Subject: Folding camera drone for our hobby range

Hello,

We need a small folding quadcopter with a camera, for beginners who fly in the living room or the garden and carry it in a coat or school bag. We plan to sell 200,000 a year.

Folded, it must go into our pouch, 150 x 115 x 65 mm inside. Folding and opening must be done by hand, with nothing to take off. The arms must stay open in flight and stay shut in the bag. Ready to fly, it may weigh 125 g at most.

It should hover for 12 minutes on a charge. Our shipping approval covers a single 3.7 V lithium cell. Each rotor must give 0.5 N of lift at full throttle. Users will swap the battery without tools and charge it from the 5 V Micro-USB cable that we pack.

The camera looks forward and sends a live picture to a phone. The user sets its angle by hand, anywhere from level to 50° down, and it must stay there. With the sticks released, the drone should hold its height and place indoors. Our handset works at 2.4 GHz, and we want 50 m of range.

Beginners land hard: allow for 15 N straight up on one foot. They also land on paths and short grass, so grit must not jam the folding. It flies in dry weather only. Please leave a place on each rotor arm for a clip-on guard, which we will order separately. No wires should show.

Regards,
Product manager, hobby range

## Design

## What the pouch, the clock and the landing ask

The pouch limits the folded length and width, and 12 minutes on one cell limits the power. A cell of 800 mAh holds 0.8 x 3.7 = 2.96 Wh, so hover may take 14.8 W at the very most. I aim at 13 W, which uses 2.6 Wh in 12 minutes. The landing puts 15 N on a foot, and under an arm's tip that bends the whole arm.

## Large slow rotors, and arms on two levels

| Choice | Option | Result |
|---|---|---|
| Rotor | 65 mm, direct drive | Shaft power grows as 104/65, from 6.8 to 10.9 W; even without the gear's loss the cell gives at least 13 - 6.8/0.85 + 10.9 = 15.9 W and is empty in 11 minutes |
| | 104 mm, direct drive | Hover needs 2.3 mN m; an 8 x 16 mm motor peaks at 1.1 |
| | **104 mm, geared 5 to 1** | 13 W |
| Folding | All arms at one height, end to end | Pivots 130 mm apart leave arms of about 53 mm; the body must grow from about 121 to 144 mm to carry the hinge wells |
| | **Front arms high, rear arms low** | 70 mm arms pass over each other |

The arms are 70 mm from hinge to rotor and open 30° from abeam. The front discs then clear the hood in plan; with 60 mm arms they would overlap it by about 4 mm.

The front arms' tops are at 43.7 mm above the floor and the rear arms' at 16 mm. Folded through 110°, a front arm's underside (32.4 mm) passes 4.3 mm over the rear rotor's cap (28.1 mm). The rear arms fold first, because a folded front foot stands in their way. The front arms carry pegs down to the floor; the belly has two feet at the rear.

## Motor and gear

I estimate hover at 7,100 rpm and 2.3 mN m a rotor, and full throttle at 9,500 rpm.

- Hover: 2.3 / (5 x 0.85) = 0.54 mN m at the motor, which is rated at 0.7.
- Full throttle: 2.3 x (9,500/7,100)² = 4.1 mN m at the rotor. The motor's 1.1 mN m peak gives 1.1 x 5 x 0.85 = 4.7. But 4.1 / (5 x 0.85) = 0.96 mN m is over its rating, so how long it can run like that before it overheats has to be worked out.
- Speed: 9,500 x 5 = 47,500 rpm. The motor peaks at 2 A, so full throttle takes 2 x 4.1/4.7 = 1.75 A. Motor, transistor and shunt have 0.42 ohm, and the four motors share a safety switch of 0.005 ohm. That leaves 3.7 - 1.75 x 0.42 - 7 x 0.005 = 2.93 V, or about 47,500 of the motor's 60,000 rpm, with nothing to spare.

The motor lies inside the arm. A 9-tooth pinion drives a 45-tooth crown gear on the rotor shaft, so the motor and the gear's teeth stay within the arm's 11.3 mm depth. The upper bush alone sets the mesh: lift pulls the gear up against it, and the hub lands on its flange after 0.07 mm.

The blades swing on 2.5 mm pins and straighten in flight. For the pouch they are laid in line with the arms.

## A hinge that presses the arm home

A friction hinge could hold the rotor's 4.1 mN m, but it would not find the open angle or take up play at the stop. Instead, a sprung disc on each arm's journal turns in a well of the chassis. Its two noses rest on the flanks of notches that lie 10° past the open stop, so they keep pushing the arm against it, with an estimated 22 mN m. Scoops past the folded stop do the same in the bag. The motor's two 0.7 mm leads pass through the journal's 2.1 mm bore.

Under 15 N, the front arm's weakest section is beside the hinge: 15 x 65.1 = 977 N mm over 51 mm³ gives 19 MPa, about half of ABS's yield. The side walls are 1.9 mm thick there and 0.9 mm further out.

## Pieces and processes

At 200,000 drones a year, with four arms and eight blades each, moulds are the natural choice. They ask for even walls near 1 mm, draft, and few slides.

| Pieces | Material | Process | What it asks |
|---|---|---|---|
| Chassis | ABS | Injection moulding | No slides; the battery bridge is formed through the floor |
| Top cover, belly | ABS | Injection moulding | One slide for the nose slot; one on each side of the belly |
| Arms, arm covers | ABS | Injection moulding | Channels open below, closed by a plate |
| Camera halves, cheeks, battery case, hubs, caps, accents | ABS | Injection moulding | The camera splits at its tilt axis |
| Blades | PP | Injection moulding | Tail 0.7 mm thick, so that it fills |
| Hinge discs, crown gears | Acetal | Injection moulding | Springs and teeth |
| Pinions | PA6 | Injection moulding | Unlike the gear's plastic |
| Nose band, light guide | PC | Injection moulding | Pass light |
| Rotor shafts | Stainless steel 420 | Headed, knurled, hardened, ground | Two ground journals |
| Boards | FR4 | Assembled circuits | |
| Pads and tape | Foam | Die cutting | |

Motors, bronze bushes, cell, connectors, camera and flow modules, Wi-Fi aerial, O-rings and 44 thread-forming screws are bought.

## Camera, battery and wiring

The camera turns on two 5.2 mm trunnions. An O-ring on each, squeezed by 18 %, holds the angle; ribs under the nose stop it at 3° up and 60° down.

The battery slides in from the tail. Bevelled upper corners let it in one way up only, and pinching a sprung tongue releases it. It carries its own charger and Micro-USB socket.

The flight board lies above the battery, with the receiver, inertial sensor and barometer. The Wi-Fi board lies in the belly near the flow sensor, which looks down through the floor. Four motors held to 2.2 A and 0.8 A for the rest come to 9.6 A, behind a 10 A fuse. The leads run inside; only the camera's flat cable crosses a short gap behind its housing.

## Order of assembly and service

1. Press the bushes and gears. Put the shaft into the arm, press on the hub while the pod is open, then add the motor and lower cover.
2. Feed the leads through the wells and screw on the hinge discs.
3. Fit the lamp board, plug and flight board, and solder the leads.
4. Fill the belly, trap the camera between the cheeks, and screw the belly on.
5. Screw the top cover on from below, through holes in the belly.
6. Fit blades and caps, then the battery.

One screw frees a rotor's two blades. With the belly off, four more free an arm's lower cover and give access to the motor and gears; the belly lies too close under the arms' roots to let the covers drop.

## Check against the brief

| Target | Verdict |
|---|---|
| Pouch 150 x 115 x 65 mm | Met: about 135 x 100 x 56 mm, over blades and battery grip |
| Folds by hand, nothing removed | Met: each arm turns 110° on its hinge, against an estimated 22/70 = 0.3 N at the rotor, plus friction |
| Arms stay open and shut | To be tested; the hinge torques are estimates, and the creep of the acetal springs, which stay bent at both stops, has to be worked out |
| 125 g | To be tested: 113 g estimated, of which 108 g for the pieces as drawn and perhaps 5 g for the boards' components and the leads; 7,100 rpm lifts 114 g |
| 12 minutes, one 3.7 V cell | To be tested: 13 W empties the cell in 13.7 minutes |
| 0.5 N a rotor | Missed at half charge, with 0.38 N. On a full cell to be tested; torque suffices there, but speed only just, with the safety switch's voltage drop counted |
| Battery swap, Micro-USB | Micro-USB met; the battery comes out to charge. Swapping takes no tools, but lifts the tongue's barb 0.8 mm, 9 mm from its root: 1.5 x 1.3 x 0.8 / 9² = 1.9 % strain, over the 1.5 % or so that ABS bears often. The tongue must be longer or thinner |
| Camera level to 50° down | Range met, 3° up to 60° down; holding to be tested |
| Live picture, holding place, 50 m range | To be tested, with the handset and the Wi-Fi sharing 2.4 GHz |
| 15 N on one foot | To be tested: the front arm's beam holds, but the hinge discs and their screws, the chassis wells and the belly floor are not worked out |
| Grit | To be tested; 8.5 mm holes under the rear hinges let it out |
| Guard | Ledge, ribs and notch on each pod; fit to be tested |
| No wires showing | Missed from below: the coloured motor leads lie right over the air slots under each arm, which must move or be screened. To be tested elsewhere: the leads run inside but may be glimpsed through the air slots and windows, and the camera's flat cable may be seen when it looks far down |

Still open: the rear arms are thinned at the root to fold under the body. 15 N under a rear tip gives 15 x 74 / 28.5 = 39 MPa, which leaves ABS no real margin. The root needs a deeper section or a glass-filled plastic before release. The rear pods also clear the ground by only 4.7 mm, and their blades by 21 mm; if short grass catches them in tests, the feet must be longer.

Trade-offs that I accept:

- The thick blade tails cost some efficiency.
- The motors have brushes and the bushes no seals, so both wear.
- Charging at up to 0.3 A takes about 3 hours.

## A second switch for the motors, and rotors that weaken at half charge

If only the firmware cut the motors, a hang or a motor's transistor that fails shorted would leave a bare rotor turning, which can cut a hand, and the 10 A fuse passes the 3.7/0.425 = 8.7 A that overheats a blocked motor. So the flight board carries a second switch in the motors' common supply: two P-channel transistors in parallel, 5 milliohm together. A timer circuit keeps it closed only while the control loop sends pulses, and opens it 50 ms after the last one. A hung loop sends none, and the firmware must withhold them when a shunt shows current that it didn't ask for. At each start the controller must check that the switch opens. At full throttle it drops 7 x 0.005 = 0.035 V, which costs about 1 % of the speed. A rotor that is running down can still cut; how fast it stops is to be tested.

At half charge the rotors reach about 8,300 rpm and 0.38 N each, so climb is weaker. Question for the product manager: is 0.5 N on a full cell enough? If not, a faster-wound motor has to be worked out, at the cost of more current and perhaps flight time.

The model below doesn't have the faster motor, nor the changes that the battery's tongue, the arms' air slots and the rear arms' roots need.

design.py (build123d, millimetres) builds the pieces and their assembly, and ends with product, the parts list, where each made piece names the folder of its shop programs. Its other words: bodies: what moves as one, the first standing still; joins: how the copies of a body hold; joints: a tree, each at 0 in the pose drawn; stops: copies that meet at the end of a range; couples: gears, screws, belts and cables; followers: pushed along until they touch; cables: drawn only; order: each copy with the way it comes from, and how far; show: about six seconds of the product at work; limbs: a latch, tab or flap that bends as part of its piece; yearly: how many are made in a year; spec: the ratings, loads, sizes and flows of such a product; drives: what moves each axis; balances: it walks, flies, swims or balances. Part 1 of 3:

FILE: design.py
"""Folding camera quadcopter: four hinged arms, crown-geared rotors with folding blades, and a tilting nose camera.
The nose points to -y, the drone's left side is +x."""
import math
from functools import cache

from build123d import *


# ---- Mouldings and screws
WALL, ARM_WALL, ARM_FLOOR, SHELL_WALL, CAMERA_WALL, CASE_WALL = 0.95, 0.9, 1.05, 0.96, 1.0, 0.9
PLAY = 0.1  # a side, between mouldings
DRAFT, CORE_DRAFT = 1.0, 0.8
SCREW_D, SCREW_HEAD_D, SCREW_HEAD_H = 1.4, 2.7, 1.15  # pan-head screws for plastics
PILOT_D, CLEAR_D, WELL_D, BOSS_D = 1.1, 1.6, 3.1, 3.2  # pilot, clearance hole, head well and boss

# ---- Axes
ARM_LENGTH = 70
ARM_SWEEP = 30  # of an open arm, from abeam
ARM_FOLD = 110
FRONT_PIVOT = (19.5, -36.5, 43.7)  # z is the top of the arm
REAR_PIVOT = (21, 36, 16)
TILT_Y, TILT_Z = -62.5, 19
TILT_SET, TILT_LEAST, TILT_MOST = 25, -3, 60  # below level
BLADE_PIN_R, BLADE_SWING = 5.7, 94

# ---- Arm: x runs from the pivot to the pod, z = 0 is the top of the beam
ARM_HALF, ARM_DEPTH, ARM_EDGE_R = 5.2, 11.3, 1.2
ROOT_R, ROOT_TAPER = 4.9, 4
PAD_H, PAD_END, PAD_SKEW = 0.4, 17, 0.42
ROOT_TOP, ROOT_SEAT_R = {True: -3.3, False: -1}, 7.15  # the roots of front and rear arms step down under their wells
ROOT_WALL, ROOT_RUN = 1.9, {True: (11, 17), False: (13, 27)}  # the walls of front and rear arms thin out between these places
REAR_ROOT_DEPTH, RAMP_FROM, RAMP_TO = 7, 21, 25
JOURNAL_D, WIRE_BORE_D, DISC_SCREW_X, DISC_BOSS_L = 8, 2, 2.6, 3.2
POD_R, POD_RIM, POD_CAP_R, POD_TOP = 8.9, 2, 7.7, 3.5
POD_BOSS_D, POD_BOSS_TOP, BUSH_BOSS_D = 5.9, 3.9, 5
POD_NECK, POD_NECK_HALF = 8.6, 6.2
BULGE, LEDGE_Z, GUARD_RIB_ANGLE, GUARD_RIB_D, GUARD_RIB_TOP = 2.9, -4.4, 33, 2.8, 0.5
BAY_Y = 3.5  # the ledge is cored out from here
EAR_X, EAR_Y, EAR_D, EAR_TOP, EAR_BOSS_TOP = ARM_LENGTH - 10.3, 5.9, 4.6, -8.9, -2
BEAM_SCREW_X, TIP_SCREW_X, CLIP_X, SCREW_SEAT = 29, ARM_LENGTH + 9.35, 9.2, EAR_TOP - 1.2
ARM_SCREWS = [(EAR_X, EAR_Y), (EAR_X, -EAR_Y), (BEAM_SCREW_X, 0), (TIP_SCREW_X, 0)]
COVER_RIB_Y, COVER_RIB_TOP, SADDLE_TOP = 3.5, -8.2, -7.9
SPIGOT_TOP, SPIGOT_T, SPIGOT_PLAY = {True: -6.6, False: -8.6}, 1.05, 0.12  # the cover's ring in the pod's bore; the front one takes the peg's knocks
CRUSH_ANGLES, CRUSH_D, CRUSH_GRIP = (22, 90, 138), 1, 0.02  # ribs on the ring that centre it
OUTLETS, OUTLET_W = [(16, 9, 1), (40, 16, 2), (54.5, 6, 2)], 2.2  # x, length and number; for the air that cools the motor
LEAD_D, LEAD_GRIP = 0.7, 1.2  # a motor lead, and the gap that grips a pair
VENT_D, VENT_X, VENT_PITCH, VENT_Y = 2.3, ARM_LENGTH - 17.7, 4.8, 2.4
PEG_TOP, PEG_FOOT = (3.2, 6.2, 11.2), (2.3, 3.4, 5.4)  # offset from the rotor axis, thickness, width

# ---- Rotor drive: z as for the arm
MOTOR_D, MOTOR_L, MOTOR_SHAFT_D, MOTOR_SHAFT_L = 8, 16, 1, 4  # 816 coreless motor
MOTOR_FACE, MOTOR_Z = ARM_LENGTH - 8.7, -5.4
CRADLES = (VENT_X - VENT_PITCH / 2, MOTOR_FACE - 0.5)
MOTOR_GRIP = 0.08  # the arm's cradles and the cover's saddles close this much on the can
MODULE, PINION_TEETH, CROWN_TEETH, PINION_SHIFT, BACKLASH = 0.3, 9, 45, 0.2, 0.15
RATIO = CROWN_TEETH / PINION_TEETH
PINION_L, PINION_GAP, PINION_COLLAR = 3.2, 0.2, 0.8
CROWN_IN, CROWN_OUT, CROWN_WEB, TIP_CLEARANCE = 6.4, 7.6, 0.9, 0.13
SHAFT_D, GEAR_SEAT_D, HUB_SEAT_D, SHAFT_BOTTOM, SHAFT_TOP, SHAFT_CHAMFER = 1.47, 1.6, 1.36, -9.7, 6.3, 0.2
BUSH_BORE, BUSH_D, BUSH_L, BUSH_FLANGE_D, BUSH_FLANGE_H = 1.5, 3, 2, 4, 0.5
# The upper bush alone sets the mesh: lift holds the gear against its lower end, and any push from above lands the hub on its flange.
# The hub is pressed down onto a feeler of END_FLOAT, which leaves a third of the backlash
UPPER_BUSH_Z, LOWER_BUSH_Z, END_FLOAT = 2.85, -7.7, 0.07
CROWN_HUB_D, CROWN_HUB_BOTTOM, CROWN_HUB_TOP = 3.4, LOWER_BUSH_Z + BUSH_FLANGE_H + 0.3, UPPER_BUSH_Z - BUSH_L
GEAR_SEAT = (CROWN_HUB_BOTTOM + 0.6, CROWN_HUB_TOP - 0.6)
# Interference on the plain diameters, about 1 % of each; the knurls' crests stand 0.1 higher and are left off
PINION_GRIP, KNURL_GRIP, BUSH_GRIP = 0.01, 0.015, 0.03

# ---- Rotor: z as for the arm
HUB_NECK_D, HUB_BOTTOM, HUB_PLATE, HUB_FLOOR = 4, UPPER_BUSH_Z + BUSH_FLANGE_H + END_FLOAT, 7.2, 8.3
HUB_LOBE_R, HUB_MIDDLE_R, PILLAR, PILLAR_TOP = 3.3, 4.2, (5.2, 6), 9.9
CAP_BOTTOM, CAP_TOP, CAP_SEAT = 10.7, 12.1, 10.8
BLADE_PIN_D, BLADE_EYE_D, BLADE_ROOT_R, BLADE_ROOT_L, BLADE_PLAY = 2.5, 2.7, 2.9, 7.8, 0.2
BLADE_CAMBER = 0.04
# Share of the chord from the leading edge, and thickness. The nose is rounded; the tail is as thin as PP fills
AEROFOIL = [(0, 0.5), (0.06, 0.75), (0.3, 0.83), (0.65, 0.79), (0.92, 0.77), (1, 0.7)]
BLADE_ROWS = [  # from the pin: distance, leading edge (y, z), trailing edge (y, z)
    (2.4, 2.5, 9.6, -2.4, 9.1), (5, 4.4, 10, -4, 8), (8, 5.2, 10.1, -6.1, 6.4), (11, 5.4, 10.1, -6.9, 5.7), (14, 5.4, 10.1, -6.9, 5.7),
    (17.5, 5.2, 10, -6.6, 5.8), (21, 5, 9.9, -6.2, 6), (25, 4.8, 9.7, -5.8, 6.2), (29, 4.5, 9.5, -5.3, 6.4), (33, 4.2, 9.3, -4.8, 6.6),
    (37.5, 3.9, 9.1, -4.3, 6.8), (42, 3.6, 8.8, -3.8, 7), (46.5, 3.3, 8.5, -3.3, 7.2)]
BLADE_TIP_R = 1.3

# ---- Arm hinge
DECK, HINGE_PLAY = 1.6, 0.1
JOURNAL_H = HINGE_PLAY + DECK
WELL_R, WELL_OUT_R = 5.4, 6.9
DISC_R, DISC_H, DISC_BAR, FINGER_T, FINGER_TAPER, FINGER_GAP = 5.25, 3, 2.2, 1.5, 0.4, 1.15
FINGER_ROOT, FINGER_SLIT = 149, 1  # a slit frees each finger round to this angle, beside the screw
KEY, KEY_D = (-0.9, 2.3), 1.2  # two pegs on the journal take the disc's torque, and let it seat one way up only
CLICK_ANGLE, CLICK_W, CLICK_REACH = 48, 0.8, 5.8  # the nose, ahead of the arm in the way that it folds
# The V-notch lies past the open stop, so the noses stay on its flank and press the arm home against the rotor's torque
NOTCH_REACH, NOTCH_FLAT, NOTCH_FLANK, NOTCH_PAST = 6, 1.2, 60, 10
# The scoop lies past the folded stop, so the noses rest on its gentle ramp, eased, and press the arm shut against its weight
SCOOP_REACH, SCOOP_R, SCOOP_PAST = 5.75, 4.4, 22
STOP_HALF, STOP_REACH, STOP_Z = ARM_HALF + 0.02, 9, 39.5

# ---- Top cover
ROOF, SPINE_R, BLEND = 1.1, 1.4, 0.7
CROWN_Y, CROWN_Z, CROWN_R_ALONG, CROWN_R_ACROSS = -22, 53.5, 315, 70
HOOD_RIM, HOOD_EDGE, HOOD_SHOULDER = 45.3, 46.3, 51.5
HOOD = [(0, -73.9, 80), (22.9, -71.7, 11), (25.6, -45, 300), (27.3, -21, 2), (0, 10)]  # half outlines: x, y, corner radius
HOOD_UPPER = [(0, -63.2, 30), (8, -62.5, 1.5), (15.4, -45, 60), (18.5, -13.2, 1.5), (0, 7.6)]
BROW, BROW_TOP = [(0, -72.7, 80), (15, -72.1, 1.5), (16.6, -60)], [(0, -68.2, 80), (8.3, -67.9, 1.5), (12.4, -60)]  # the faceted step over the nose, at HOOD_EDGE and HOOD_SHOULDER
SPINE_Z, SPINE = 38, [(14.7, -14), (14.7, 45.4, 3)]
SPINE_TOP_Z, SPINE_TOP = 54, [(11.7, -14), (11.7, 38.6, 2)]
FLANK_ARC = [(19.6, 19), (18.4, 33), (15.2, 48)]  # x, z
FLANK_SIDE = [(47.4, 15), (46.2, 37.2), (45, 38.7), (33, 39.5), (24, 45), (-14, 48), (-14, 15)]  # y, z
FLANK_PLAN = [(21, -15), (21, 39.6), (14.5, 48.4)]
FLANK_FRONT, WAIST_Z, SEAM_Y, SEAM_SLOPE, REAR_RIM = -9, 32.2, -2.4, 0.75, 19.8
SHOULDER = [(13, 7), (24.8, 14.8, 2), (27.6, 23, 3), (27.6, 43.2, 6.8), (13, 43.2)]
SHOULDER_X, SHOULDER_Z, SHOULDER_SLOPE, SHOULDER_DRAFT, SHOULDER_BEVEL = 19, 27.3, 0.575, 14, 36
SHOULDER_RIBS, SHOULDER_LINE, SHOULDER_LINE_PITCH = (19.5, 22.2, 24.9), [(23.5, 17), (23.8, 27.5), (20.2, 31.2), (20, 38.5)], 1.1
RECESS = 0.1
ACCENT = [(12.6, -61, 0.5), (15.2, -61, 0.5), (17.7, -15.6, 0.5), (12.3, -8.6, 0.5), (7.1, -25.9, 0.5), (13.1, -35.9)]
ACCENT_T, ACCENT_PEGS, ACCENT_PEG_D = 0.95, [(13, -21), (14.3, -50)], 1.2
PANEL = [(4.6, -26.4), (9.7, -8.3), (7.9, 33.4, 1)]
TAB_SLOT, BUTTON_Y = 0.6, -11.7
GUIDE_T, GUIDE_W, PLUNGER_Y, SPRING_ROOT = 1.15, 3, -17, 1.5
SLIT_Y, SLIT_PITCH, SLIT_L, SLIT_W = 15.3, 11, 9, 1.9
CHEVRON, CROSS_BAR, RELIEF = [(7.9, 3.2), (4.4, 8.2), (4.3, 9.4)], (32.4, 13.6, 1.4), 0.3  # the bar: y, length, width
NOSE_END, SKIRT_Z, UPPER_BAND, UPPER_BAND_HALF, LOWER_BAND_Z = -59.5, 42.4, (43.5, 45), 22.5, 39.8
COVER_SCREWS = [(11, -45, 43), (20.5, 21, REAR_RIM)]  # x, y and the height at which the posts meet

# ---- Chassis, its inside
FLANGE_Z, PAN_Z = 44.3, REAR_PIVOT[2] + PAD_H + 0.15
NOSE = [(0, -72.8, 80), (21.5, -70.7, 10)]
WAIST_Y, LIP_Z, CHIN_Z, PAN_FRONT = -20, 36.3, 34.2, 9.4
FLOOR_WINDOWS = [(0, 3, 16.4, 23), (0, 29.3, 16.4, 26.4), (12.2, -5.5, 3, 31), (12.2, 25, 3, 9), (0, -20.3, 11, 5), (0, -12.5, 5, 8)]  # x, y, width, length
TRAY_HALF, TRAY_FRONT, TAIL_Y, BODY_HALF = 15.1, -24.5, 47.2, 19.5
GUIDE_TOP, RAIL_X, BRIDGE_Y, BRIDGE_L = 24, 9.5, 15, 4.2
WEB = [(-4.5, GUIDE_TOP), (BRIDGE_Y, GUIDE_TOP + 2.5), (22.5, REAR_RIM)]  # y and z of its upper edge
BOARD_Z, BOARD_SCREWS = 38, [(10.5, BRIDGE_Y), (9, -17.3)]
BELLY_SCREWS = [(6, -45, 14), (11.8, 42, 14)]
LEAD_FORKS = {True: (13.4, -28, 46.2), False: (16.2, 27, 25.6)}  # the tops of the forks that grip the front and the rear motors' leads
LAMP_Y, LAMP_Z = -65, 35.8
CHIN_VENT, CHIN_VENT_Y = (7, 2.1), -58.3
TILT_STOP_X, TILT_STOP_Z, TILT_LUG = 5, 9.45, (9.7, 4.3, 2.2)  # the lug: its reach, its top and its depth

# ---- Belly shell
BELLY_Z, BILGE_Z, SILL_Z, FRONT_WALL = 7.3, 12.5, 8.35, -52.5
BELLY = [(21.3, FRONT_WALL), (21.3, -42), (19.7, -22), (BODY_HALF, 12)]
BILGE = [(19.9, FRONT_WALL + 0.4), (19.9, -42), (19.3, -22), (19.1, 12)]
KEEL = [(16.4, FRONT_WALL + 3), (16.4, -42), (17.2, -22), (17.2, 12)]
WINDOW = (-22.5, -13, 24.2, 29.2)  # y from, y to, z from, z to
SIDE_LINES = [[(-21, 22.3), (-5, 22.3), (-5, 13.5)], [(-3, 29), (6, 17.5), (6, 13.5)], [(-46.5, 22), (-43, 22), (-43, 18.5), (-36, 18.5)],
              [(-39.6, 26.6), (-41.6, 26.6), (-41.6, 24.5), (-39.6, 24.5)]]
FOOT_X, FOOT_Y, FOOT_W, FOOT_L = 11, 28, 5, 8
# The buttress that stops an open rear arm, and its cored hole: along the arm and behind it, from the pivot. Its top falls from the rim to the tip
REAR_STOP, REAR_STOP_SLOPE = [(-0.4, 4.2), (5.5, 0.5), (10, 4.5), (10, 7.2, 0.8), (-0.4, 12.4)], [(1, PAN_Z), (12, 9.5)]
REAR_STOP_HOLE = [(3.6, 6.3, 0.5), (9.2, 6.3, 0.5), (0.8, 10.5, 0.5), (0.8, 7.9, 0.5)]
DRAIN_D = 8.5  # lets grit out from under the rear arms' roots
FLOW_Y, FLOW_SIZE, FLOW_H, FLOW_LENS_D = -12, 8.5, 4, 5
BELLY_FLOOR = BELLY_Z + SHELL_WALL
BELLY_VENT, BELLY_VENT_PITCH = (11, 2.1), (3.2, 12.3)
END_VENTS = [(41.5, 7, 5), (24.9, 9.5, 5)]  # y, length and number
WIFI_Y, TAPE, TAPE_Y, TAPE_T, AERIAL, AERIAL_Y = 15.5, (16, 13), 13.3, 1.5, (18, 6, 0.3), 33.5
FLEX_GATE, FLEX_GATE_Z = 26, 14  # the opening behind the camera, for its flex and for cooling air

# ---- Camera: along its own -y it looks, about its x it tilts
CAMERA_ROWS = [  # ahead of the axis, half width, half width of the top, top, bottom
    (0, 14.2, 10.2, 9.3, 9.3), (5, 14, 9.9, 9.2, 9.2), (9.9, 12.6, 9.2, 8.3, 9.05), (12.9, 9.7, 6.8, 7, 7.6)]
CAMERA_BEVEL = 4.8
CAMERA_RIDGE, CAMERA_WINDOW, BEZEL, LENS_D = (4, 1.1), (14.5, 7.6), 0.9, 5.2
CAMERA_HUB_D, CAMERA_HUB_X = 8.8, 16.7
CAMERA_SCREWS = [(9.4, -3.4), (-9.4, 3.4)]
FLEX_W, FLEX_SLOT, FLEX_Z = 5.5, (13, 1.2), -2.5  # the slot passes the 24-pin end of the module's flex
MODULE_SIZE, MODULE_BACK, MODULE_FRONT = 8.5, 6, 11
TRUNNION_D, TRUNNION_BORE, TRUNNION_END = 5.2, 3, 12.8
RING_BORE, RING_CORD, RING_X, RING_GROOVE = 5, 1, 15.1, (6.84, 1.3)  # O-ring 5 x 1, squeezed 18 % in a groove of this diameter and width
EAR_IN, EAR_OUT = 16.9, 18.1
CHEEK_R, CHEEK_OUT, CHEEK_TAIL = 8, 21.6, -47.5
CHEEK_CAPS = [(7.2, 23), (4.9, 24.4)]  # radius, outer face
CHEEK_EYE, CHEEK_LINE_Z = (19.8, 23.9, 1.8, 3), 18.4  # the eye: x, z, width, height
TENON_X, TENON_Y, TENON_Z, TENON_W, TENON_T = 13.6, -49.6, 16, 3.1, 1.2

# ---- Battery module and boards
CASE_W, CASE_H, CASE_FRONT, CASE_REAR, CASE_PLAY = 27.6, 13.2, -9, 48.6, 0.25
CASE_Z, CASE_KEY = REAR_RIM + 0.05, 1.6
CASE_SPLIT = CASE_Z + CASE_H / 2
CASE_NOSE, WELD_RIDGE = 1.5, (0.55, 0.3)  # the nose's chamfer; width and height of the energy director
CELL, CELL_Y, BULKHEAD_Y = (25, 37, 10), 28.7, 9.1  # 102535 with its protection board folded in
CELL_Z, CELL_PAD = CASE_SPLIT - CELL[2] / 2, (18, 22, 1)  # a soft pad on each face leaves it room to swell
LATCH_W, LATCH_T, LATCH_ROOT, LATCH_RAMP, LATCH_BARB, LATCH_LIFT = 15, 1.3, 37, 8, 0.9, 1.45
LATCH_Z, GRIP_L, GRIP_T, GRIP_RIB, GRIP_PITCH = CASE_Z - LATCH_T, 6, 1.2, (1, 0.6), 2
GUIDE_RAIL_X, GUIDE_RAIL_Y = (12.9, 13.95), 39  # the cover's rails over the battery's bevels run from here to the mouth
SOCKET, PLUG_L, CONNECTOR_FLANGE, SOCKET_FLANGE_Y, PLUG_FLANGE_Y = (8, 5, 4), 6, (10.4, 1), 1.55, -3  # flanges measured from the mating face
CONTACT, CONTACT_X, CONTACT_LEAD = (1.5, 0.6, 3.5), 2, 0.5  # the plug's blades: width, thickness, length
CHARGER, CHARGER_Y, CHARGER_Z = (25, 11.5), 2.6, CASE_SPLIT - 2.2
CHARGE_LAMP, CASE_VENT, CASE_VENT_PITCH = (0.4, -3.4), (12, 1.8), 3
FLIGHT, FLIGHT_Y, WIFI, LAMP, BOARD_T = (28, 53), 0.5, (30, 27), (26, 8), 0.8
FLIGHT_R, WIFI_R, SMALL_BOARD_R = 1.5, 1, 0.5
MOTOR_PADS = {True: (10.5, -14.2), False: (10.5, 24.5)}  # the middle of each pair of holes, for front and rear motors
BATTERY_PAD, PAD_PITCH, AERIAL_PAD, LAMP_LEAD, CHARGER_LEADS = (2.2, -22), 2.2, (12.3, 6.6), -1.5, (-6.4, 2.6)
LINK_X, LAMP_PLUG_X, WIFI_PLUG_X, FLEX_PLUG_X = -9, 10, -10.6, 3
VOLTS, FULL_VOLTS, MOTOR_AMPS, SHUNT_MILLIOHMS = 3.7, 4.2, 2.2, 20  # the controller holds each motor to this current
BAROMETER, BARO_FRAME, BARO_WINDOW, BARO_PAD = (-8.6, -0.3), 10, 4, (8, 3)
SWITCH_H, SWITCH_TRAVEL, SWITCH_GAP, PAD_R = 2.5, 0.15, 0.35, 1  # PTS810 switch


# ---------------------------------------------------------------- Sketch and feature helpers
def tan(degrees):
    return math.tan(math.radians(degrees))


def polar(r, degrees, centre=(0, 0)):
    return centre[0] + r * math.cos(math.radians(degrees)), centre[1] + r * math.sin(math.radians(degrees))


def whole(half):
    """The outline that a half outline and its mirror image make."""
    return [*half, *((-p[0], *p[1:]) for p in reversed(half) if p[0])]


def both(shape):
    return [shape, shape.mirror(Plane.YZ)]


def oblong(x, y, w, l, r=0):
    return [(x - w / 2, y - l / 2, r), (x + w / 2, y - l / 2, r), (x + w / 2, y + l / 2, r), (x - w / 2, y + l / 2, r)]


def outline(corners, z=0, inset=0):
    """A closed wire through corners (x, y, radius), set in by inset."""
    points = [Vector(c[0], c[1], z) for c in corners]
    hand = math.copysign(1, sum(a.cross(b).Z for a, b in zip(points, points[1:] + points[:1])))
    ends = []
    for k, p in enumerate(points):
        a, b = (p - points[k - 1]).normalized(), (points[(k + 1) % len(points)] - p).normalized()
        turn = math.atan2(a.cross(b).Z, a.dot(b))
        left = Vector(-a.Y - b.Y, a.X + b.X).normalized()
        p += left * (hand * inset / math.cos(turn / 2))
        r = corners[k][2] if len(corners[k]) > 2 else 0
        r = r and max(r - inset * hand * math.copysign(1, turn), 0.2)
        reach = r * abs(math.tan(turn / 2))
        ends.append((p - a * reach, r and p + left * math.copysign(r / math.cos(turn / 2) - r, turn), p + b * reach))
    edges = []
    for (start, middle, end), following in zip(ends, ends[1:] + ends[:1]):
        if middle:
            edges.append(Edge.make_three_point_arc(start, middle, end))
        edges.append(Edge.make_line(end, following[0]))
    return Wire(edges)


def ruled(*sections):
    return Solid.make_loft(list(sections), ruled=True)


def prism(corners, z0, z1, draft=DRAFT, inset=0, plane=Plane.XY):
    """An outline at z0 extruded to z1, narrowing by the draft."""
    if not draft:
        return Solid.extrude(plane * Face(outline(corners, z0, inset)), plane.z_dir * (z1 - z0))
    return ruled(plane * outline(corners, z0, inset), plane * outline(corners, z1, inset + abs(z1 - z0) * tan(draft)))


def pin(x, y, d, z0, z1, draft=DRAFT, plane=Plane.XY):
    """A round boss or core pin, d across at z0, narrowing toward z1."""
    base, h = Plane(plane.from_local_coords((x, y, z0)), plane.x_dir, plane.z_dir * math.copysign(1, z1 - z0)), abs(z1 - z0)
    return Solid.make_cone(d / 2, d / 2 - h * tan(draft), h, base) if draft else Solid.make_cylinder(d / 2, h, base)


def block(x0, x1, y0, y1, z0, z1):
    return Solid.make_box(x1 - x0, y1 - y0, z1 - z0, Plane((x0, y0, z0)))


def rib(x0, x1, y0, y1, z0, z1, draft=CORE_DRAFT):
    return prism([(x0, y0), (x1, y0), (x1, y1), (x0, y1)], z0, z1, draft)


def stroke(points, width):
    """The outline of a line of that width along points."""
    points, sides = [Vector(p) for p in points], []
    for k, p in enumerate(points):
        a, b = [(points[j + 1] - points[j]).normalized() for j in (max(k - 1, 0), min(k, len(points) - 2))]
        across = Vector(-a.Y - b.Y, a.X + b.X) * (width / 2 / (1 + a.dot(b)))
        sides.append((p - across, p + across))
    return [(p.X, p.Y) for p in [s[0] for s in sides] + [s[1] for s in reversed(sides)]]


def common(first, *others):
    for other in others:
        first = Compound((first & other).solids())
    return first


def union(first, *others):
    return Compound(first.fuse(*others).solids())


def less(first, *others):
    return Compound(first.cut(*others).solids())


def blended(shape, radius, chosen):
    """The shape with the chosen edges rounded."""
    solid = shape.solid()
    return solid.fillet(radius, [e for e in solid.edges() if chosen(e.bounding_box())])


def pilot(x, y, z, depth, plane=Plane.XY):
    """The cored hole of a thread-forming screw that enters at z, with its lead-in."""
    return union(pin(x, y, PILOT_D + 0.05, z, z + depth, CORE_DRAFT, plane), pin(x, y, SCREW_D + 0.1, z, z + math.copysign(0.25, depth), 40, plane))


SIDE = Plane.YZ  # sketches of y and z, extruded along x
AHEAD = Plane.XZ  # sketches of x and z, extruded toward the nose


# ---------------------------------------------------------------- Arms
def beam_outline():
    root = ROOT_R * (1 + math.tan(math.atan2(ARM_HALF - ROOT_R, ROOT_TAPER)))
    lean = (ARM_HALF - ROOT_R) / ROOT_TAPER * ROOT_R * 2
    return [(-ROOT_R, lean - root, ROOT_R - 0.2), (ROOT_TAPER, -ARM_HALF), (ARM_LENGTH, -ARM_HALF), (ARM_LENGTH, ARM_HALF), (ROOT_TAPER, ARM_HALF),
            (-ROOT_R, root - lean, ROOT_R - 0.2)]


def under_ramp(lift=0):
    """All that lies under the thin root of a rear arm."""
    run = lift * 0.5
    return prism([(-20, lift - REAR_ROOT_DEPTH), (RAMP_FROM + run, lift - REAR_ROOT_DEPTH), (RAMP_TO + run, lift - ARM_DEPTH), (RAMP_TO + run, -30),
                  (-20, -30)], -20, 20, 0, plane=AHEAD)


def channel_outline(front):
    narrow, wide, (start, end) = ARM_HALF - ROOT_WALL, ARM_HALF - ARM_WALL, ROOT_RUN[front]
    half = [(-narrow - 0.2, narrow, narrow - 0.1), (start, narrow), (end, wide), (ARM_LENGTH, wide)]
    return [*half, *((p[0], -p[1], *p[2:]) for p in reversed(half))]


def bays(wall, top):
    """The two pockets under the pod's ledge."""
    middle = rib(ARM_LENGTH, ARM_LENGTH + 20, ARM_WALL - wall - BAY_Y, BAY_Y + wall - ARM_WALL, -ARM_DEPTH, 0, -CORE_DRAFT)
    return less(pin(ARM_LENGTH + BULGE, 0, 2 * (POD_R - wall) - 0.3, -ARM_DEPTH, top), middle)


def arm_room(front, wall=ARM_WALL):
    channel = prism(channel_outline(front), -ARM_DEPTH, -wall, inset=wall - ARM_WALL)
    channel = less(channel, pin(0, 0, 2 * (ROOT_SEAT_R + wall + 0.2), 0, ROOT_TOP[front] - wall - (0.7 if front else 0.3)))
    return union(channel, pin(ARM_LENGTH, 0, 2 * (POD_R - wall), -ARM_DEPTH, POD_RIM - wall, CORE_DRAFT), pin(ARM_LENGTH, 0, 2 * (POD_CAP_R - wall), 0, POD_TOP - wall),
                 bays(wall, LEDGE_Z - wall - 0.1))


def ear(y, play=0):
    """The lug of the lower cover beside the pod."""
    side = math.copysign(1, y)
    d = EAR_D + 2 * play
    return prism([(EAR_X - d / 2, side * 3), (EAR_X + d / 2, side * 3), (EAR_X + d / 2, y + side * d / 2, d / 2 - 0.1),
                  (EAR_X - d / 2, y + side * d / 2, d / 2 - 0.1)], -ARM_DEPTH, EAR_TOP)


def tip_lug(play=0):
    """The lug of the lower cover under the pod's tip."""
    half, start, end = EAR_D / 2 + play, TIP_SCREW_X - 2.4, TIP_SCREW_X + SCREW_HEAD_D / 2 + play
    return prism([(start, -half), (end, -half, 1.4), (end, half, 1.4), (start, half)], -ARM_DEPTH, EAR_TOP)


def lug_seats():
    return [ear(EAR_Y, PLAY), ear(-EAR_Y, PLAY), tip_lug(PLAY)]


def motor_seat():
    return pin(0, MOTOR_Z, MOTOR_D - MOTOR_GRIP, MOTOR_FACE - MOTOR_L, MOTOR_FACE + 0.2, 0, SIDE)


def cradle(x):
    """A rib round the upper half of the motor, with a lead-in under each flank."""
    half = (MOTOR_D - MOTOR_GRIP) / 2
    way_in = prism(whole([(half - 0.1, MOTOR_Z + 0.5), (half + 0.45, MOTOR_Z - 2)]), x - 1, x + 1, 0, plane=SIDE)
    return less(rib(x - 0.6, x + 0.6, -ARM_HALF + 0.6, ARM_HALF - 0.6, -0.6, MOTOR_Z - 1.8), motor_seat(), way_in)


def hub_well():
    return pin(ARM_LENGTH, 0, HUB_NECK_D + 0.5, POD_BOSS_TOP, UPPER_BUSH_Z)


def bush_seat(z0, z1):
    return pin(ARM_LENGTH, 0, BUSH_D - BUSH_GRIP, z0, z1, 0)


def disc_pilots(front):
    return [pilot(x, 0, ROOT_TOP[front] + JOURNAL_H, -JOURNAL_H - DISC_BOSS_L) for x in (DISC_SCREW_X, -DISC_SCREW_X)]


def domed(post):
    """A round post with its top rounded over."""
    box = post.bounding_box()
    return blended(post, 0.35 * box.size.X, lambda edge: edge.min.Z > box.max.Z - 0.1)


@cache
def beam(top):
    with BuildPart() as part:
        add(prism(beam_outline(), -ARM_DEPTH, top))
        fillet([e for e in part.edges().group_by(Axis.Z)[-1] if e.center().X < ARM_LENGTH - 1], ARM_EDGE_R)
    return part.part


@cache
def pod():
    with BuildPart() as part:
        add(pin(ARM_LENGTH, 0, 2 * POD_R, -ARM_DEPTH, POD_RIM, CORE_DRAFT))
        add(pin(ARM_LENGTH, 0, 2 * POD_CAP_R, POD_RIM, POD_TOP, 4))
        fillet(part.edges().group_by(Axis.Z)[-1], 0.5)
        add(pin(ARM_LENGTH, 0, POD_BOSS_D, POD_TOP, POD_BOSS_TOP))
        add(prism(oblong(ARM_LENGTH - POD_NECK + 2, 0, 4, 2 * POD_NECK_HALF, 0.8), -ARM_DEPTH, POD_RIM - 0.4))
        # Ledge, ribs and notch that take the guard
        add(pin(ARM_LENGTH + BULGE, 0, 2 * POD_R - 0.2, -ARM_DEPTH, LEDGE_Z))
        for side in (1, -1):
            add(domed(pin(*polar(POD_R - 0.2, side * GUARD_RIB_ANGLE, (ARM_LENGTH, 0)), GUARD_RIB_D, LEDGE_Z, GUARD_RIB_TOP)))
            add(pin(*polar(POD_CAP_R - 2, side * 140, (ARM_LENGTH, 0)), 1.1, POD_TOP, POD_TOP - 0.2), mode=Mode.SUBTRACT)
        add(rib(ARM_LENGTH + POD_R + BULGE - 1, ARM_LENGTH + POD_R + 4, -2.5, 2.5, LEDGE_Z, LEDGE_Z - 2.2), mode=Mode.SUBTRACT)
    return part.part


@cache
def arm(front):
    """A left arm: a channel that is open below, with the journal at its root and the gear pod at its tip."""
    way, top = 1 if front else -1, ROOT_TOP[front]
    skew = PAD_SKEW * 8 * way
    with BuildPart() as part:
        add(beam(0))
        add(common(beam(PAD_H), prism([(-8, -8), (PAD_END - skew, -8), (PAD_END + skew, 8), (-8, 8)], -2, 1, 0)))
        add(pod())
        for y in (EAR_Y, -EAR_Y):
            add(domed(pin(EAR_X, y, BOSS_D - 0.2, EAR_TOP, EAR_BOSS_TOP)))
        add([pin(0, 0, 2 * ROOT_SEAT_R, 1, top), arm_room(front)], mode=Mode.SUBTRACT)
        # Hollow journal, with the keys of the disc and the bosses for its screws
        add(pin(0, 0, JOURNAL_D, top, top + JOURNAL_H - 0.25, 0))
        add(pin(0, 0, JOURNAL_D, top + JOURNAL_H - 0.25, top + JOURNAL_H, 35))
        for side in (1, -1):
            add(domed(pin(side * KEY[0], side * way * KEY[1], KEY_D, top + JOURNAL_H, top + JOURNAL_H + 1.5, 0)))
            add(pin(side * DISC_SCREW_X, 0, BOSS_D - 0.3, top - 0.6, top - DISC_BOSS_L))
        add([*disc_pilots(front), pin(0, 0, WIRE_BORE_D + 0.1, top + JOURNAL_H, top - DISC_BOSS_L, 0.5)], mode=Mode.SUBTRACT)
        # Motor cradles and end stops
        add([cradle(x) for x in CRADLES])
        add(rib(MOTOR_FACE - MOTOR_L - 1.2, MOTOR_FACE - MOTOR_L - 2 * PLAY, -ARM_HALF + 0.6, ARM_HALF - 0.6, -0.6, -3))
        add(less(rib(MOTOR_FACE - 0.02, MOTOR_FACE + 1.5, -ARM_HALF + 0.6, ARM_HALF - 0.6, -0.6, -2.6),
                 pin(ARM_LENGTH, 0, 2 * (POD_R - ARM_WALL) - 0.1, -3, 0, CORE_DRAFT)))
        # Seat of the upper bush
        add(pin(ARM_LENGTH, 0, POD_BOSS_D, POD_TOP - 0.5, CROWN_HUB_TOP + 0.2))
        add([bush_seat(CROWN_HUB_TOP, POD_BOSS_TOP), hub_well()], mode=Mode.SUBTRACT)
        # Screws of the lower cover
        add(pin(BEAM_SCREW_X, 0, BOSS_D + 0.1, -0.6, EAR_TOP))
        add(lug_seats(), mode=Mode.SUBTRACT)
        add([pilot(x, y, EAR_TOP, 3.5) for x, y in ARM_SCREWS], mode=Mode.SUBTRACT)
        with BuildSketch(Plane.XY.offset(-1.3)):
            with Locations((VENT_X, 0)), GridLocations(VENT_PITCH, 2 * VENT_Y, 3, 2):
                Circle(VENT_D / 2)
        extrude(amount=2, mode=Mode.SUBTRACT)
        if not front:
            add(under_ramp(), mode=Mode.SUBTRACT)
    return part.part


def mirrored(shape, plane):
    with BuildPart() as part:
        add(shape)
        mirror(about=plane, mode=Mode.REPLACE)
    return part.part


def make_front_left_arm():
    return arm(True)


def make_front_right_arm():
    return mirrored(arm(True), Plane.XZ)


def make_rear_left_arm():
    return arm(False)


def make_rear_right_arm():
    return mirrored(arm(False), Plane.XZ)


def peg_section(share):
    offset, thick, wide = (a + (b - a) * share for a, b in zip(PEG_TOP, PEG_FOOT))
    return outline(oblong(ARM_LENGTH + offset, 0, thick, wide, 0.45 * thick), -ARM_DEPTH - share * (FRONT_PIVOT[2] - ARM_DEPTH))


def peg_room():
    return ruled(outline(oblong(ARM_LENGTH + 3.95, 0, 2.7, 8.2, 1.2), ARM_FLOOR - ARM_DEPTH), outline(oblong(ARM_LENGTH + 3.4, 0, 1, 4.6, 0.4), -32))


def cover_wells():
    """Room for the screw heads: a well at each, and a step under the tip."""
    tip = block(TIP_SCREW_X - 1, TIP_SCREW_X + 20, -EAR_D, EAR_D, -ARM_DEPTH, SCREW_SEAT)
    return [tip, *(pin(x, y, WELL_D - 0.2, -ARM_DEPTH, SCREW_SEAT) for x, y in ARM_SCREWS)]


def spigot(front):
    """The ring that centres the lower bush under the upper one by six crush ribs; it dips under the pinion."""
    bore, top = POD_R - ARM_WALL, SPIGOT_TOP[front]
    d = 2 * (bore - SPIGOT_PLAY)
    with BuildPart() as ring:
        add(pin(ARM_LENGTH, 0, d, -ARM_DEPTH, top, CORE_DRAFT))
        chamfer(ring.edges().group_by(Axis.Z)[-1], 0.3)
        for angle in CRUSH_ANGLES:
            for side in (1, -1):
                add(domed(pin(*polar(bore + CRUSH_GRIP - CRUSH_D / 2, side * angle, (ARM_LENGTH, 0)), CRUSH_D, -ARM_DEPTH, top - 0.1, CORE_DRAFT)))
        add(pin(ARM_LENGTH, 0, d - 2 * SPIGOT_T - 0.1, top, ARM_FLOOR - ARM_DEPTH, 0.5), mode=Mode.SUBTRACT)
        add(pin(0, MOTOR_Z, 2 * PINION_TIP + 1.2, MOTOR_FACE, ARM_LENGTH - 4, 0, SIDE), mode=Mode.SUBTRACT)
    return ring.part


def lower_cover(front):
    """The plate that closes an arm and carries the lower bush. Its ear screws draw two saddles onto the motor."""
    floor, gap, plan = ARM_FLOOR - ARM_DEPTH, PLAY + 0.07, channel_outline(front)
    with BuildPart() as part:
        if front:
            add(prism(plan, -ARM_DEPTH, floor, 0, gap))
        else:
            add(less(common(prism(plan, -ARM_DEPTH, 0, 0, gap), union(under_ramp(ARM_FLOOR), block(RAMP_TO, ARM_LENGTH, -9, 9, -20, floor))), under_ramp()))
        add([spigot(front), bays(ARM_WALL + PLAY, floor)])
        add([ear(EAR_Y), ear(-EAR_Y), tip_lug(), pin(BEAM_SCREW_X, 0, WELL_D + 2 * WALL, floor, EAR_TOP)])
        clip = floor if front else ARM_FLOOR - REAR_ROOT_DEPTH
        for side in (1, -1):
            add(prism(oblong(CLIP_X, side * (LEAD_GRIP + 1.2) / 2, 1.3, 1.2), clip, clip + 2.8))  # grips the motor's leads
            add(prism(stroke([(CRADLES[0], side * COVER_RIB_Y), (ARM_LENGTH - 6.6, side * COVER_RIB_Y)], 1.2), floor, COVER_RIB_TOP, 0))
        add([less(block(x - 0.55, x + 0.55, -COVER_RIB_Y - 0.6, COVER_RIB_Y + 0.6, floor, SADDLE_TOP), motor_seat()) for x in (CRADLES[0], EAR_X)])
        add(pin(ARM_LENGTH, 0, BUSH_BOSS_D, floor, LOWER_BUSH_Z))
        with BuildSketch(Plane.XY.offset(-ARM_DEPTH)):
            for x, length, count in OUTLETS:
                with Locations((x, 0)), GridLocations(0, OUTLET_W + 1.2, 1, count):
                    SlotOverall(length, OUTLET_W)
        extrude(amount=ARM_DEPTH + clip, mode=Mode.SUBTRACT)
        if front:
            with BuildPart(mode=Mode.ADD) as peg:
                add(ruled(peg_section(0), peg_section(1)))
                fillet(peg.edges().group_by(Axis.Z)[0], 1.1)
            add(peg_room(), mode=Mode.SUBTRACT)
            # A cross rib leads the peg's moment into the ring, and two gussets from there to the ears
            add(block(ARM_LENGTH + 1.5, ARM_LENGTH + 2.55, -7, 7, floor, LOWER_BUSH_Z))
            gusset = [(EAR_X, floor), (EAR_X, SADDLE_TOP), (ARM_LENGTH - 7.2, SPIGOT_TOP[front] - 0.3), (ARM_LENGTH - 6.4, SPIGOT_TOP[front] - 0.3), (ARM_LENGTH - 6.4, floor)]
            motor_room = pin(0, MOTOR_Z, MOTOR_D + 0.2, 0, MOTOR_FACE + 0.1, 0, SIDE)
            add([less(prism(gusset, side * (COVER_RIB_Y - 0.9), side * (COVER_RIB_Y + 0.6), 0, plane=AHEAD), motor_room) for side in (1, -1)])
        add(bush_seat(LOWER_BUSH_Z, floor), mode=Mode.SUBTRACT)
        add([*cover_wells(), *(pin(x, y, CLEAR_D, -ARM_DEPTH, EAR_TOP, 0) for x, y in ARM_SCREWS)], mode=Mode.SUBTRACT)
    return part.part


def make_front_arm_cover():
    return lower_cover(True)


def make_rear_arm_cover():
    return lower_cover(False)


def make_hinge_disc():
    """Keeps an arm in its well. Its two spring fingers trail as the arm folds, so that their noses can't dig in."""
    with BuildSketch() as slot:
        with Locations(polar(FINGER_TAPER, CLICK_ANGLE)):
            Circle(DISC_R - FINGER_T)
        with Locations((0, DISC_BAR)):
            Rectangle(2 * DISC_R, 2 * DISC_R, align=(Align.CENTER, Align.MAX), mode=Mode.SUBTRACT)
        SlotArc(Edge.make_circle(DISC_R - FINGER_T - FINGER_SLIT / 2, Plane(polar(FINGER_TAPER, CLICK_ANGLE)), 90, FINGER_ROOT), FINGER_SLIT)
        with Locations((0, DISC_BAR)):
            Rectangle(DISC_R, FINGER_GAP, align=Align.MIN)
        with Locations(KEY):
            Circle((KEY_D + PLAY) / 2)
    with BuildPart() as part:
        with BuildSketch():
            Circle(DISC_R)
            with PolarLocations(0, 2):
                add(slot.sketch, mode=Mode.SUBTRACT)
            with PolarLocations(CLICK_REACH - 0.7 * CLICK_W, 2, CLICK_ANGLE):
                SlotOverall(1.4 * CLICK_W, CLICK_W)
            Circle(WIRE_BORE_D / 2, mode=Mode.SUBTRACT)
            with GridLocations(2 * DISC_SCREW_X, 0, 2, 1):
                Circle(CLEAR_D / 2, mode=Mode.SUBTRACT)
        extrude(amount=DISC_H)
        # Lead-ins of the noses, on both faces
        add(common(pin(0, 0, 2 * WELL_R + 0.2, 0, DISC_H, -45), pin(0, 0, 2 * WELL_R + 0.2, DISC_H, 0, -45)), mode=Mode.INTERSECT)
    return part.part


# ---------------------------------------------------------------- Rotor drive
def make_motor():
    with BuildPart() as part:
        Cylinder(MOTOR_D / 2, MOTOR_L, align=(Align.CENTER, Align.CENTER, Align.MAX))
        chamfer(part.edges().filter_by(GeomType.CIRCLE), 0.25)
        Hole(MOTOR_SHAFT_D / 2 + 0.02, MOTOR_L - 1.5)
    return part.part


def make_motor_rotor():
    with BuildPart() as part:
        add(pin(0, 0, MOTOR_SHAFT_D, 1.55 - MOTOR_L, MOTOR_SHAFT_L, 0))
    return part.part


def pinion_half_angle(r):
    """Half the angle of a pinion tooth at radius r, in radians."""
    involute = lambda a: math.tan(a) - a
    base = MODULE * PINION_TEETH / 2 * math.cos(math.radians(20))
    return (math.pi / 2 + 2 * PINION_SHIFT * tan(20)) / PINION_TEETH + involute(math.radians(20)) - involute(math.acos(min(base / r, 1)))


PITCH_R = MODULE * PINION_TEETH / 2
PINION_TIP, PINION_ROOT = PITCH_R + MODULE * (1 + PINION_SHIFT), PITCH_R - MODULE * (1.2 - PINION_SHIFT)
CROWN_TIP_Z, CROWN_ROOT_Z = MOTOR_Z + PINION_ROOT + TIP_CLEARANCE, MOTOR_Z + PINION_TIP + TIP_CLEARANCE


def make_pinion():
    """Nine involute teeth, with a collar toward the motor."""
    base = PITCH_R * math.cos(math.radians(20))
    with BuildPart() as part:
        with BuildSketch(Plane.XY.offset(PINION_COLLAR)):
            with BuildLine():
                for k in range(PINION_TEETH):
                    at = lambda r, side, k=k: polar(r, k * 360 / PINION_TEETH + side * math.degrees(pinion_half_angle(r)))
                    for side in (-1, 1):
                        Line(at(PINION_ROOT, side), at(base, side))
                        ThreePointArc(*(at(r, side) for r in (base, (base + PINION_TIP) / 2, PINION_TIP)))
                    Line(at(PINION_TIP, -1), at(PINION_TIP, 1))
                    Line(at(PINION_ROOT, 1), at(PINION_ROOT, -1, k + 1))
            make_face()
        extrude(amount=PINION_L - PINION_COLLAR)
        add(pin(0, 0, 2 * PINION_ROOT + 0.3, PINION_COLLAR, 0, 0))
        add([pin(0, 0, MOTOR_SHAFT_D - PINION_GRIP, 0, PINION_L, 0), pin(0, 0, MOTOR_SHAFT_D + 0.3, 0, 0.3, 35)], mode=Mode.SUBTRACT)
    return part.part


def crown_section(r):
    """A tooth of the face gear at radius r: the rack that meshes with the pinion there."""
    rolling = r / RATIO
    slope = math.tan(math.acos(PITCH_R * math.cos(math.radians(20)) / rolling))
    half = math.pi * r / CROWN_TEETH - rolling * pinion_half_angle(rolling) - BACKLASH / 2
    tip, root = (half + (z - MOTOR_Z - rolling) * slope for z in (CROWN_TIP_Z, CROWN_ROOT_Z))
    return SIDE * outline([(-tip, CROWN_TIP_Z), (tip, CROWN_TIP_Z), (root, CROWN_ROOT_Z), (-root, CROWN_ROOT_Z)], r)


def make_crown_gear():
    with BuildPart() as part:
        add(pin(0, 0, 2 * CROWN_OUT + 0.06, CROWN_ROOT_Z, CROWN_ROOT_Z + CROWN_WEB, 0))
        add([pin(0, 0, CROWN_HUB_D, CROWN_ROOT_Z, z) for z in (CROWN_HUB_BOTTOM, CROWN_HUB_TOP)])
        with PolarLocations(0, CROWN_TEETH):
            add(ruled(*(crown_section(r) for r in (CROWN_IN, (CROWN_IN + CROWN_OUT) / 2, CROWN_OUT))))
        with BuildSketch(Plane.XY.offset(CROWN_ROOT_Z)):
            with PolarLocations(4.1, 5):
                Circle(1.8)
        extrude(amount=CROWN_WEB, mode=Mode.SUBTRACT)
        add([pin(0, 0, GEAR_SEAT_D - KNURL_GRIP, CROWN_HUB_BOTTOM, CROWN_HUB_TOP, 0), pin(0, 0, GEAR_SEAT_D + 0.3, CROWN_HUB_TOP, CROWN_HUB_TOP - 0.3, 35)], mode=Mode.SUBTRACT)
    return part.part


def shaft_profile(journal_d=SHAFT_D):
    """Radius and height, from the lower end."""
    journal, gear, hub, edge = journal_d / 2, GEAR_SEAT_D / 2, HUB_SEAT_D / 2, SHAFT_CHAMFER
    corners = [(0, SHAFT_BOTTOM), (journal - edge, SHAFT_BOTTOM), (journal, SHAFT_BOTTOM + edge), (journal, GEAR_SEAT[0] - edge), (gear, GEAR_SEAT[0]),
               (gear, GEAR_SEAT[1]), (journal, GEAR_SEAT[1] + edge), (journal, HUB_BOTTOM - edge), (hub, HUB_BOTTOM), (hub, SHAFT_TOP - edge),
               (hub - edge, SHAFT_TOP), (0, SHAFT_TOP)]
    return [(r, z - SHAFT_BOTTOM) for r, z in corners]


def make_rotor_shaft():
    """Hardened, with two ground journals, and knurled under the gear and the hub. The hub's seat is thinner, so that its knurl passes the upper bush."""
    with BuildPart() as part:
        with BuildSketch(AHEAD):
            Polygon(*shaft_profile(), align=None)
        revolve(axis=Axis.Z)
    return part.part


def make_bush():
    """The flange lies under z = 0, the body above it."""
    with BuildPart() as part:
        Cylinder(BUSH_D / 2, BUSH_L, align=(Align.CENTER, Align.CENTER, Align.MIN))
        chamfer(part.edges().group_by(Axis.Z)[-1], 0.15)
        Cylinder(BUSH_FLANGE_D / 2, BUSH_FLANGE_H, align=(Align.CENTER, Align.CENTER, Align.MAX))
        Hole(BUSH_BORE / 2)
    return part.part


# ---------------------------------------------------------------- Rotor
def hub_plate(z0, z1):
    with BuildPart() as part:
        with BuildSketch(Plane.XY.offset(z0)) as plan:
            SlotCenterToCenter(2 * BLADE_PIN_R, 2 * HUB_LOBE_R)
            Circle(HUB_MIDDLE_R)
            fillet([v for v in plan.vertices() if 1 < abs(v.X) < HUB_MIDDLE_R], 1.5)
        extrude(amount=z1 - z0)
    return part.part


def make_hub():
    """The flats of its pillar stop the folding blades."""
    with BuildPart() as part:
        add(hub_plate(HUB_PLATE, HUB_FLOOR))
        add(pin(0, 0, HUB_NECK_D, HUB_PLATE, HUB_BOTTOM))
        add(prism(oblong(0, 0, *PILLAR, 0.5), HUB_FLOOR, PILLAR_TOP, 0))
        add([pin(0, 0, HUB_SEAT_D - KNURL_GRIP, HUB_BOTTOM, SHAFT_TOP + 0.2, 0), pin(0, 0, HUB_SEAT_D + 0.3, HUB_BOTTOM, HUB_BOTTOM + 0.3, 35)], mode=Mode.SUBTRACT)
        add(pilot(0, 0, PILLAR_TOP, SHAFT_TOP - PILLAR_TOP), mode=Mode.SUBTRACT)
        with GridLocations(2 * BLADE_PIN_R, 0, 2, 1):
            Hole(BLADE_EYE_D / 2)
    return part.part


def make_hub_cap():
    """Its two pins carry the blades and key it to the hub, so that no torque reaches the screw."""
    with BuildPart() as part:
        add(hub_plate(CAP_BOTTOM, CAP_TOP))
        fillet(part.edges().group_by(Axis.Z)[-1], 0.3)
        add(pin(0, 0, PILLAR[0] - 0.2, CAP_BOTTOM, PILLAR_TOP, 0))
        for x in (BLADE_PIN_R, -BLADE_PIN_R):
            add([pin(x, 0, BLADE_PIN_D, CAP_BOTTOM, HUB_PLATE + 0.5, 0), pin(x, 0, BLADE_PIN_D, HUB_PLATE + 0.5, HUB_PLATE + 0.2, 35)])
        add([pin(0, 0, WELL_D - 0.2, CAP_TOP, CAP_SEAT), pin(0, 0, CLEAR_D, CAP_TOP, PILLAR_TOP, 0)], mode=Mode.SUBTRACT)
    return part.part


def camber_line(row):
    """Leading edge, crest and trailing edge of a blade section."""
    x, lead_y, lead_z, trail_y, trail_z = row
    lead, trail = Vector(x, lead_y, lead_z), Vector(x, trail_y, trail_z)
    return lead, (lead + trail) / 2 + Vector(0, 0, BLADE_CAMBER * (lead_y - trail_y)), trail

def blade_section(row):
    """The aerofoil's thickness laid about the camber line."""
    camber = Edge.make_three_point_arc(*camber_line(row))
    upper, lower = ([camber @ share + Vector(0, 0, side * t / 2) for share, t in AEROFOIL] for side in (1, -1))
    shares = [share for share, _ in AEROFOIL]
    return Wire([Edge.make_spline(upper, parameters=shares), Edge.make_line(upper[-1], lower[-1]), Edge.make_spline(lower, parameters=shares), Edge.make_line(lower[0], upper[0])])


@cache
def make_blade_b():
    """For the rotors that turn anticlockwise."""
    low, high = HUB_FLOOR + BLADE_PLAY / 2, CAP_BOTTOM - BLADE_PLAY / 2
    tip, lead, _, trail, _ = BLADE_ROWS[-1]
    with BuildPart() as part:
        add(Solid.make_loft([blade_section(row) for row in BLADE_ROWS]))
        add(prism([(0, -20), (tip - 5, trail - 1.8), (tip - 0.2, trail - 0.1, BLADE_TIP_R), (tip - 0.2, lead + 0.1, BLADE_TIP_R), (tip - 5, lead + 1.6), (0, 20)], 0,
                  20, 0), mode=Mode.INTERSECT)
        with BuildSketch(Plane.XY.offset(low)):
            r = BLADE_ROOT_R
            add(Face(outline([(-r, -r, r - 0.1), (3.5, -r), (BLADE_ROOT_L, -1.8, 1.5), (BLADE_ROOT_L, 2.4, 1.5), (3.5, r), (-r, r, r - 0.1)])))
        extrude(amount=high - low)
        add(prism([(3.7, -1.8, 0.4), (BLADE_ROOT_L - 0.9, -1, 0.7), (BLADE_ROOT_L - 0.9, 1.3, 0.7), (3.7, 1.5, 0.4)], high, high - 0.35, 0), mode=Mode.SUBTRACT)
        Hole(BLADE_EYE_D / 2)
    return part.part


def make_blade_a():
    """For the rotors that turn clockwise."""
    return mirrored(make_blade_b(), Plane.XZ)


# ---------------------------------------------------------------- Top cover and trim
@cache
def under_crown(drop=0.0):
    """All that lies under the cover's doubly curved top, lowered by drop."""
    half, reach = 34, 80
    sag = lambda k, span, radius: span**2 / (2 * radius) * (1 if k else -1)
    poles = [[(i * half, CROWN_Y + j * reach, CROWN_Z - drop - sag(i, half, CROWN_R_ACROSS) - sag(j, reach, CROWN_R_ALONG)) for j in (-1, 0, 1)] for i in (-1, 0, 1)]
    return Solid.extrude(Face.make_bezier_surface(poles), (0, 0, -60))


def crown_z(x, y, drop=0.0):
    return CROWN_Z - drop - x**2 / (2 * CROWN_R_ACROSS) - (y - CROWN_Y) ** 2 / (2 * CROWN_R_ALONG)


def above_crown(corners, drop):
    """An outline sunk into the top by drop."""
    return less(prism(corners, 43, 56, 0), under_crown(drop))


def shoulder_roof(drop=0.0):
    """All that lies under the sloping top of the left shoulder."""
    z = lambda x: SHOULDER_Z - drop - SHOULDER_SLOPE * (x - SHOULDER_X)
    return prism([(12, 10), (32, 10), (32, z(32)), (12, z(12))], -50, 0, 0, plane=AHEAD)


def seam_y(z):
    """Where the slanted seam between belly and cover crosses the height z."""
    return SEAM_Y + (WAIST_Z - z) * SEAM_SLOPE


@cache
def cover_body(wall=0.0):
    """The top cover as a solid; with a wall, the room inside it."""
    hood = ruled(outline(whole(HOOD), SKIRT_Z - wall, wall - 0.05), outline(whole(HOOD), HOOD_EDGE - 0.7 * wall, wall),
                 outline(whole(HOOD_UPPER), HOOD_SHOULDER - 0.7 * wall, wall), outline(whole(HOOD_UPPER), CROWN_Z + 2, wall + 1))
    spine = ruled(outline(whole(SPINE), SPINE_Z - 2 * wall, wall * 0.65), outline(whole(SPINE_TOP), SPINE_TOP_Z, wall * 1.1))
    brow = ruled(outline(whole(BROW), HOOD_EDGE - 0.7 * wall, 0.8 * wall), outline(whole(BROW_TOP), HOOD_SHOULDER - 0.7 * wall, 0.8 * wall))
    hood, spine = (common(shape, under_crown(ROOF * wall / SHELL_WALL)) for shape in (union(hood, brow), spine))
    left, right = ([AHEAD.from_local_coords((side * (x - 1.05 * wall), z, 20)) for x, z in FLANK_ARC] for side in (1, -1))
    section = Wire([Edge.make_three_point_arc(*left), Edge.make_line(left[2], right[2]), Edge.make_three_point_arc(*right[::-1]), Edge.make_line(right[0], left[0])])
    flank = common(Solid.extrude(Face(section), (0, 70, 0)), prism(FLANK_SIDE, -25, 25, 0, wall, SIDE), prism(whole(FLANK_PLAN), 15, 50, 2, wall))
    shoulder = common(prism(SHOULDER, REAR_RIM - 0.5, SHOULDER_Z + 1, SHOULDER_DRAFT, wall - 0.1), shoulder_roof(1.15 * wall))
    corner = Pos(*REAR_PIVOT[:2], REAR_RIM) * Rot(0, 0, 42) * Pos(WELL_OUT_R + 0.7, 0, 0)
    shoulder = less(shoulder, corner * Rot(0, -SHOULDER_BEVEL, 0) * block(-wall, 10, -15, 15, -5, 15))
    if not wall:
        spine = blended(spine, SPINE_R, lambda edge: edge.min.Z > SPINE_Z + 5 and edge.max.Y > 0)
        flank = blended(flank, BLEND, lambda edge: edge.max.Z > WAIST_Z and edge.max.Y > 0)
        shoulder = blended(shoulder, BLEND, lambda edge: edge.min.Z > REAR_RIM and edge.max.X > SHOULDER_X)
    return union(hood, spine, flank, *both(shoulder))


def under_cover_rim():
    """All that lies under the stepped rim of the top cover."""
    rim = [(-100, SKIRT_Z), (NOSE_END, SKIRT_Z), (NOSE_END + 0.15, HOOD_RIM), (FLANK_FRONT - 0.4, HOOD_RIM), (FLANK_FRONT, WAIST_Z), (SEAM_Y, WAIST_Z),
           (seam_y(REAR_RIM), REAR_RIM), (80, REAR_RIM), (80, -10), (-100, -10)]
    return prism(rim, -60, 60, 0, plane=SIDE)


def battery_mouth(start=TAIL_Y - 3.5):
    """Its upper corners are filled, so that the battery goes in one way up only."""
    half, top = CASE_W / 2 + CASE_PLAY, CASE_Z + CASE_H + CASE_PLAY
    key = CASE_KEY + CASE_PLAY
    return prism(whole([(half + 0.25, REAR_RIM - 1), (half, top - key), (half - key, top)]), -start, -70, 0, plane=AHEAD)


def guide_rails():
    """Hang from the spine onto the battery's bevels, and keep it level until its nose is under the bridge."""
    rail = rib(*GUIDE_RAIL_X, GUIDE_RAIL_Y, TAIL_Y, CASE_Z + CASE_H + 9, CASE_Z + CASE_H - 1.1, 0.5)
    return both(less(common(rail, cover_body(0.5)), battery_mouth(GUIDE_RAIL_Y - 1)))


def upper_band_slot(play=0.0):
    return block(-UPPER_BAND_HALF + play, UPPER_BAND_HALF - play, -100, NOSE_END - 2, UPPER_BAND[0] + play, UPPER_BAND[1] - play)


def slit(k, play=0.0):
    return oblong(0, SLIT_Y + k * SLIT_PITCH, SLIT_L - 2 * play, SLIT_W - 2 * play, SLIT_W / 2 - play - 0.1)


def cover_posts():
    return [p for x, y, z in COVER_SCREWS for p in both(common(pin(x, y, BOSS_D + 0.2, z + 9, z, 0.8), cover_body(0.5)))]
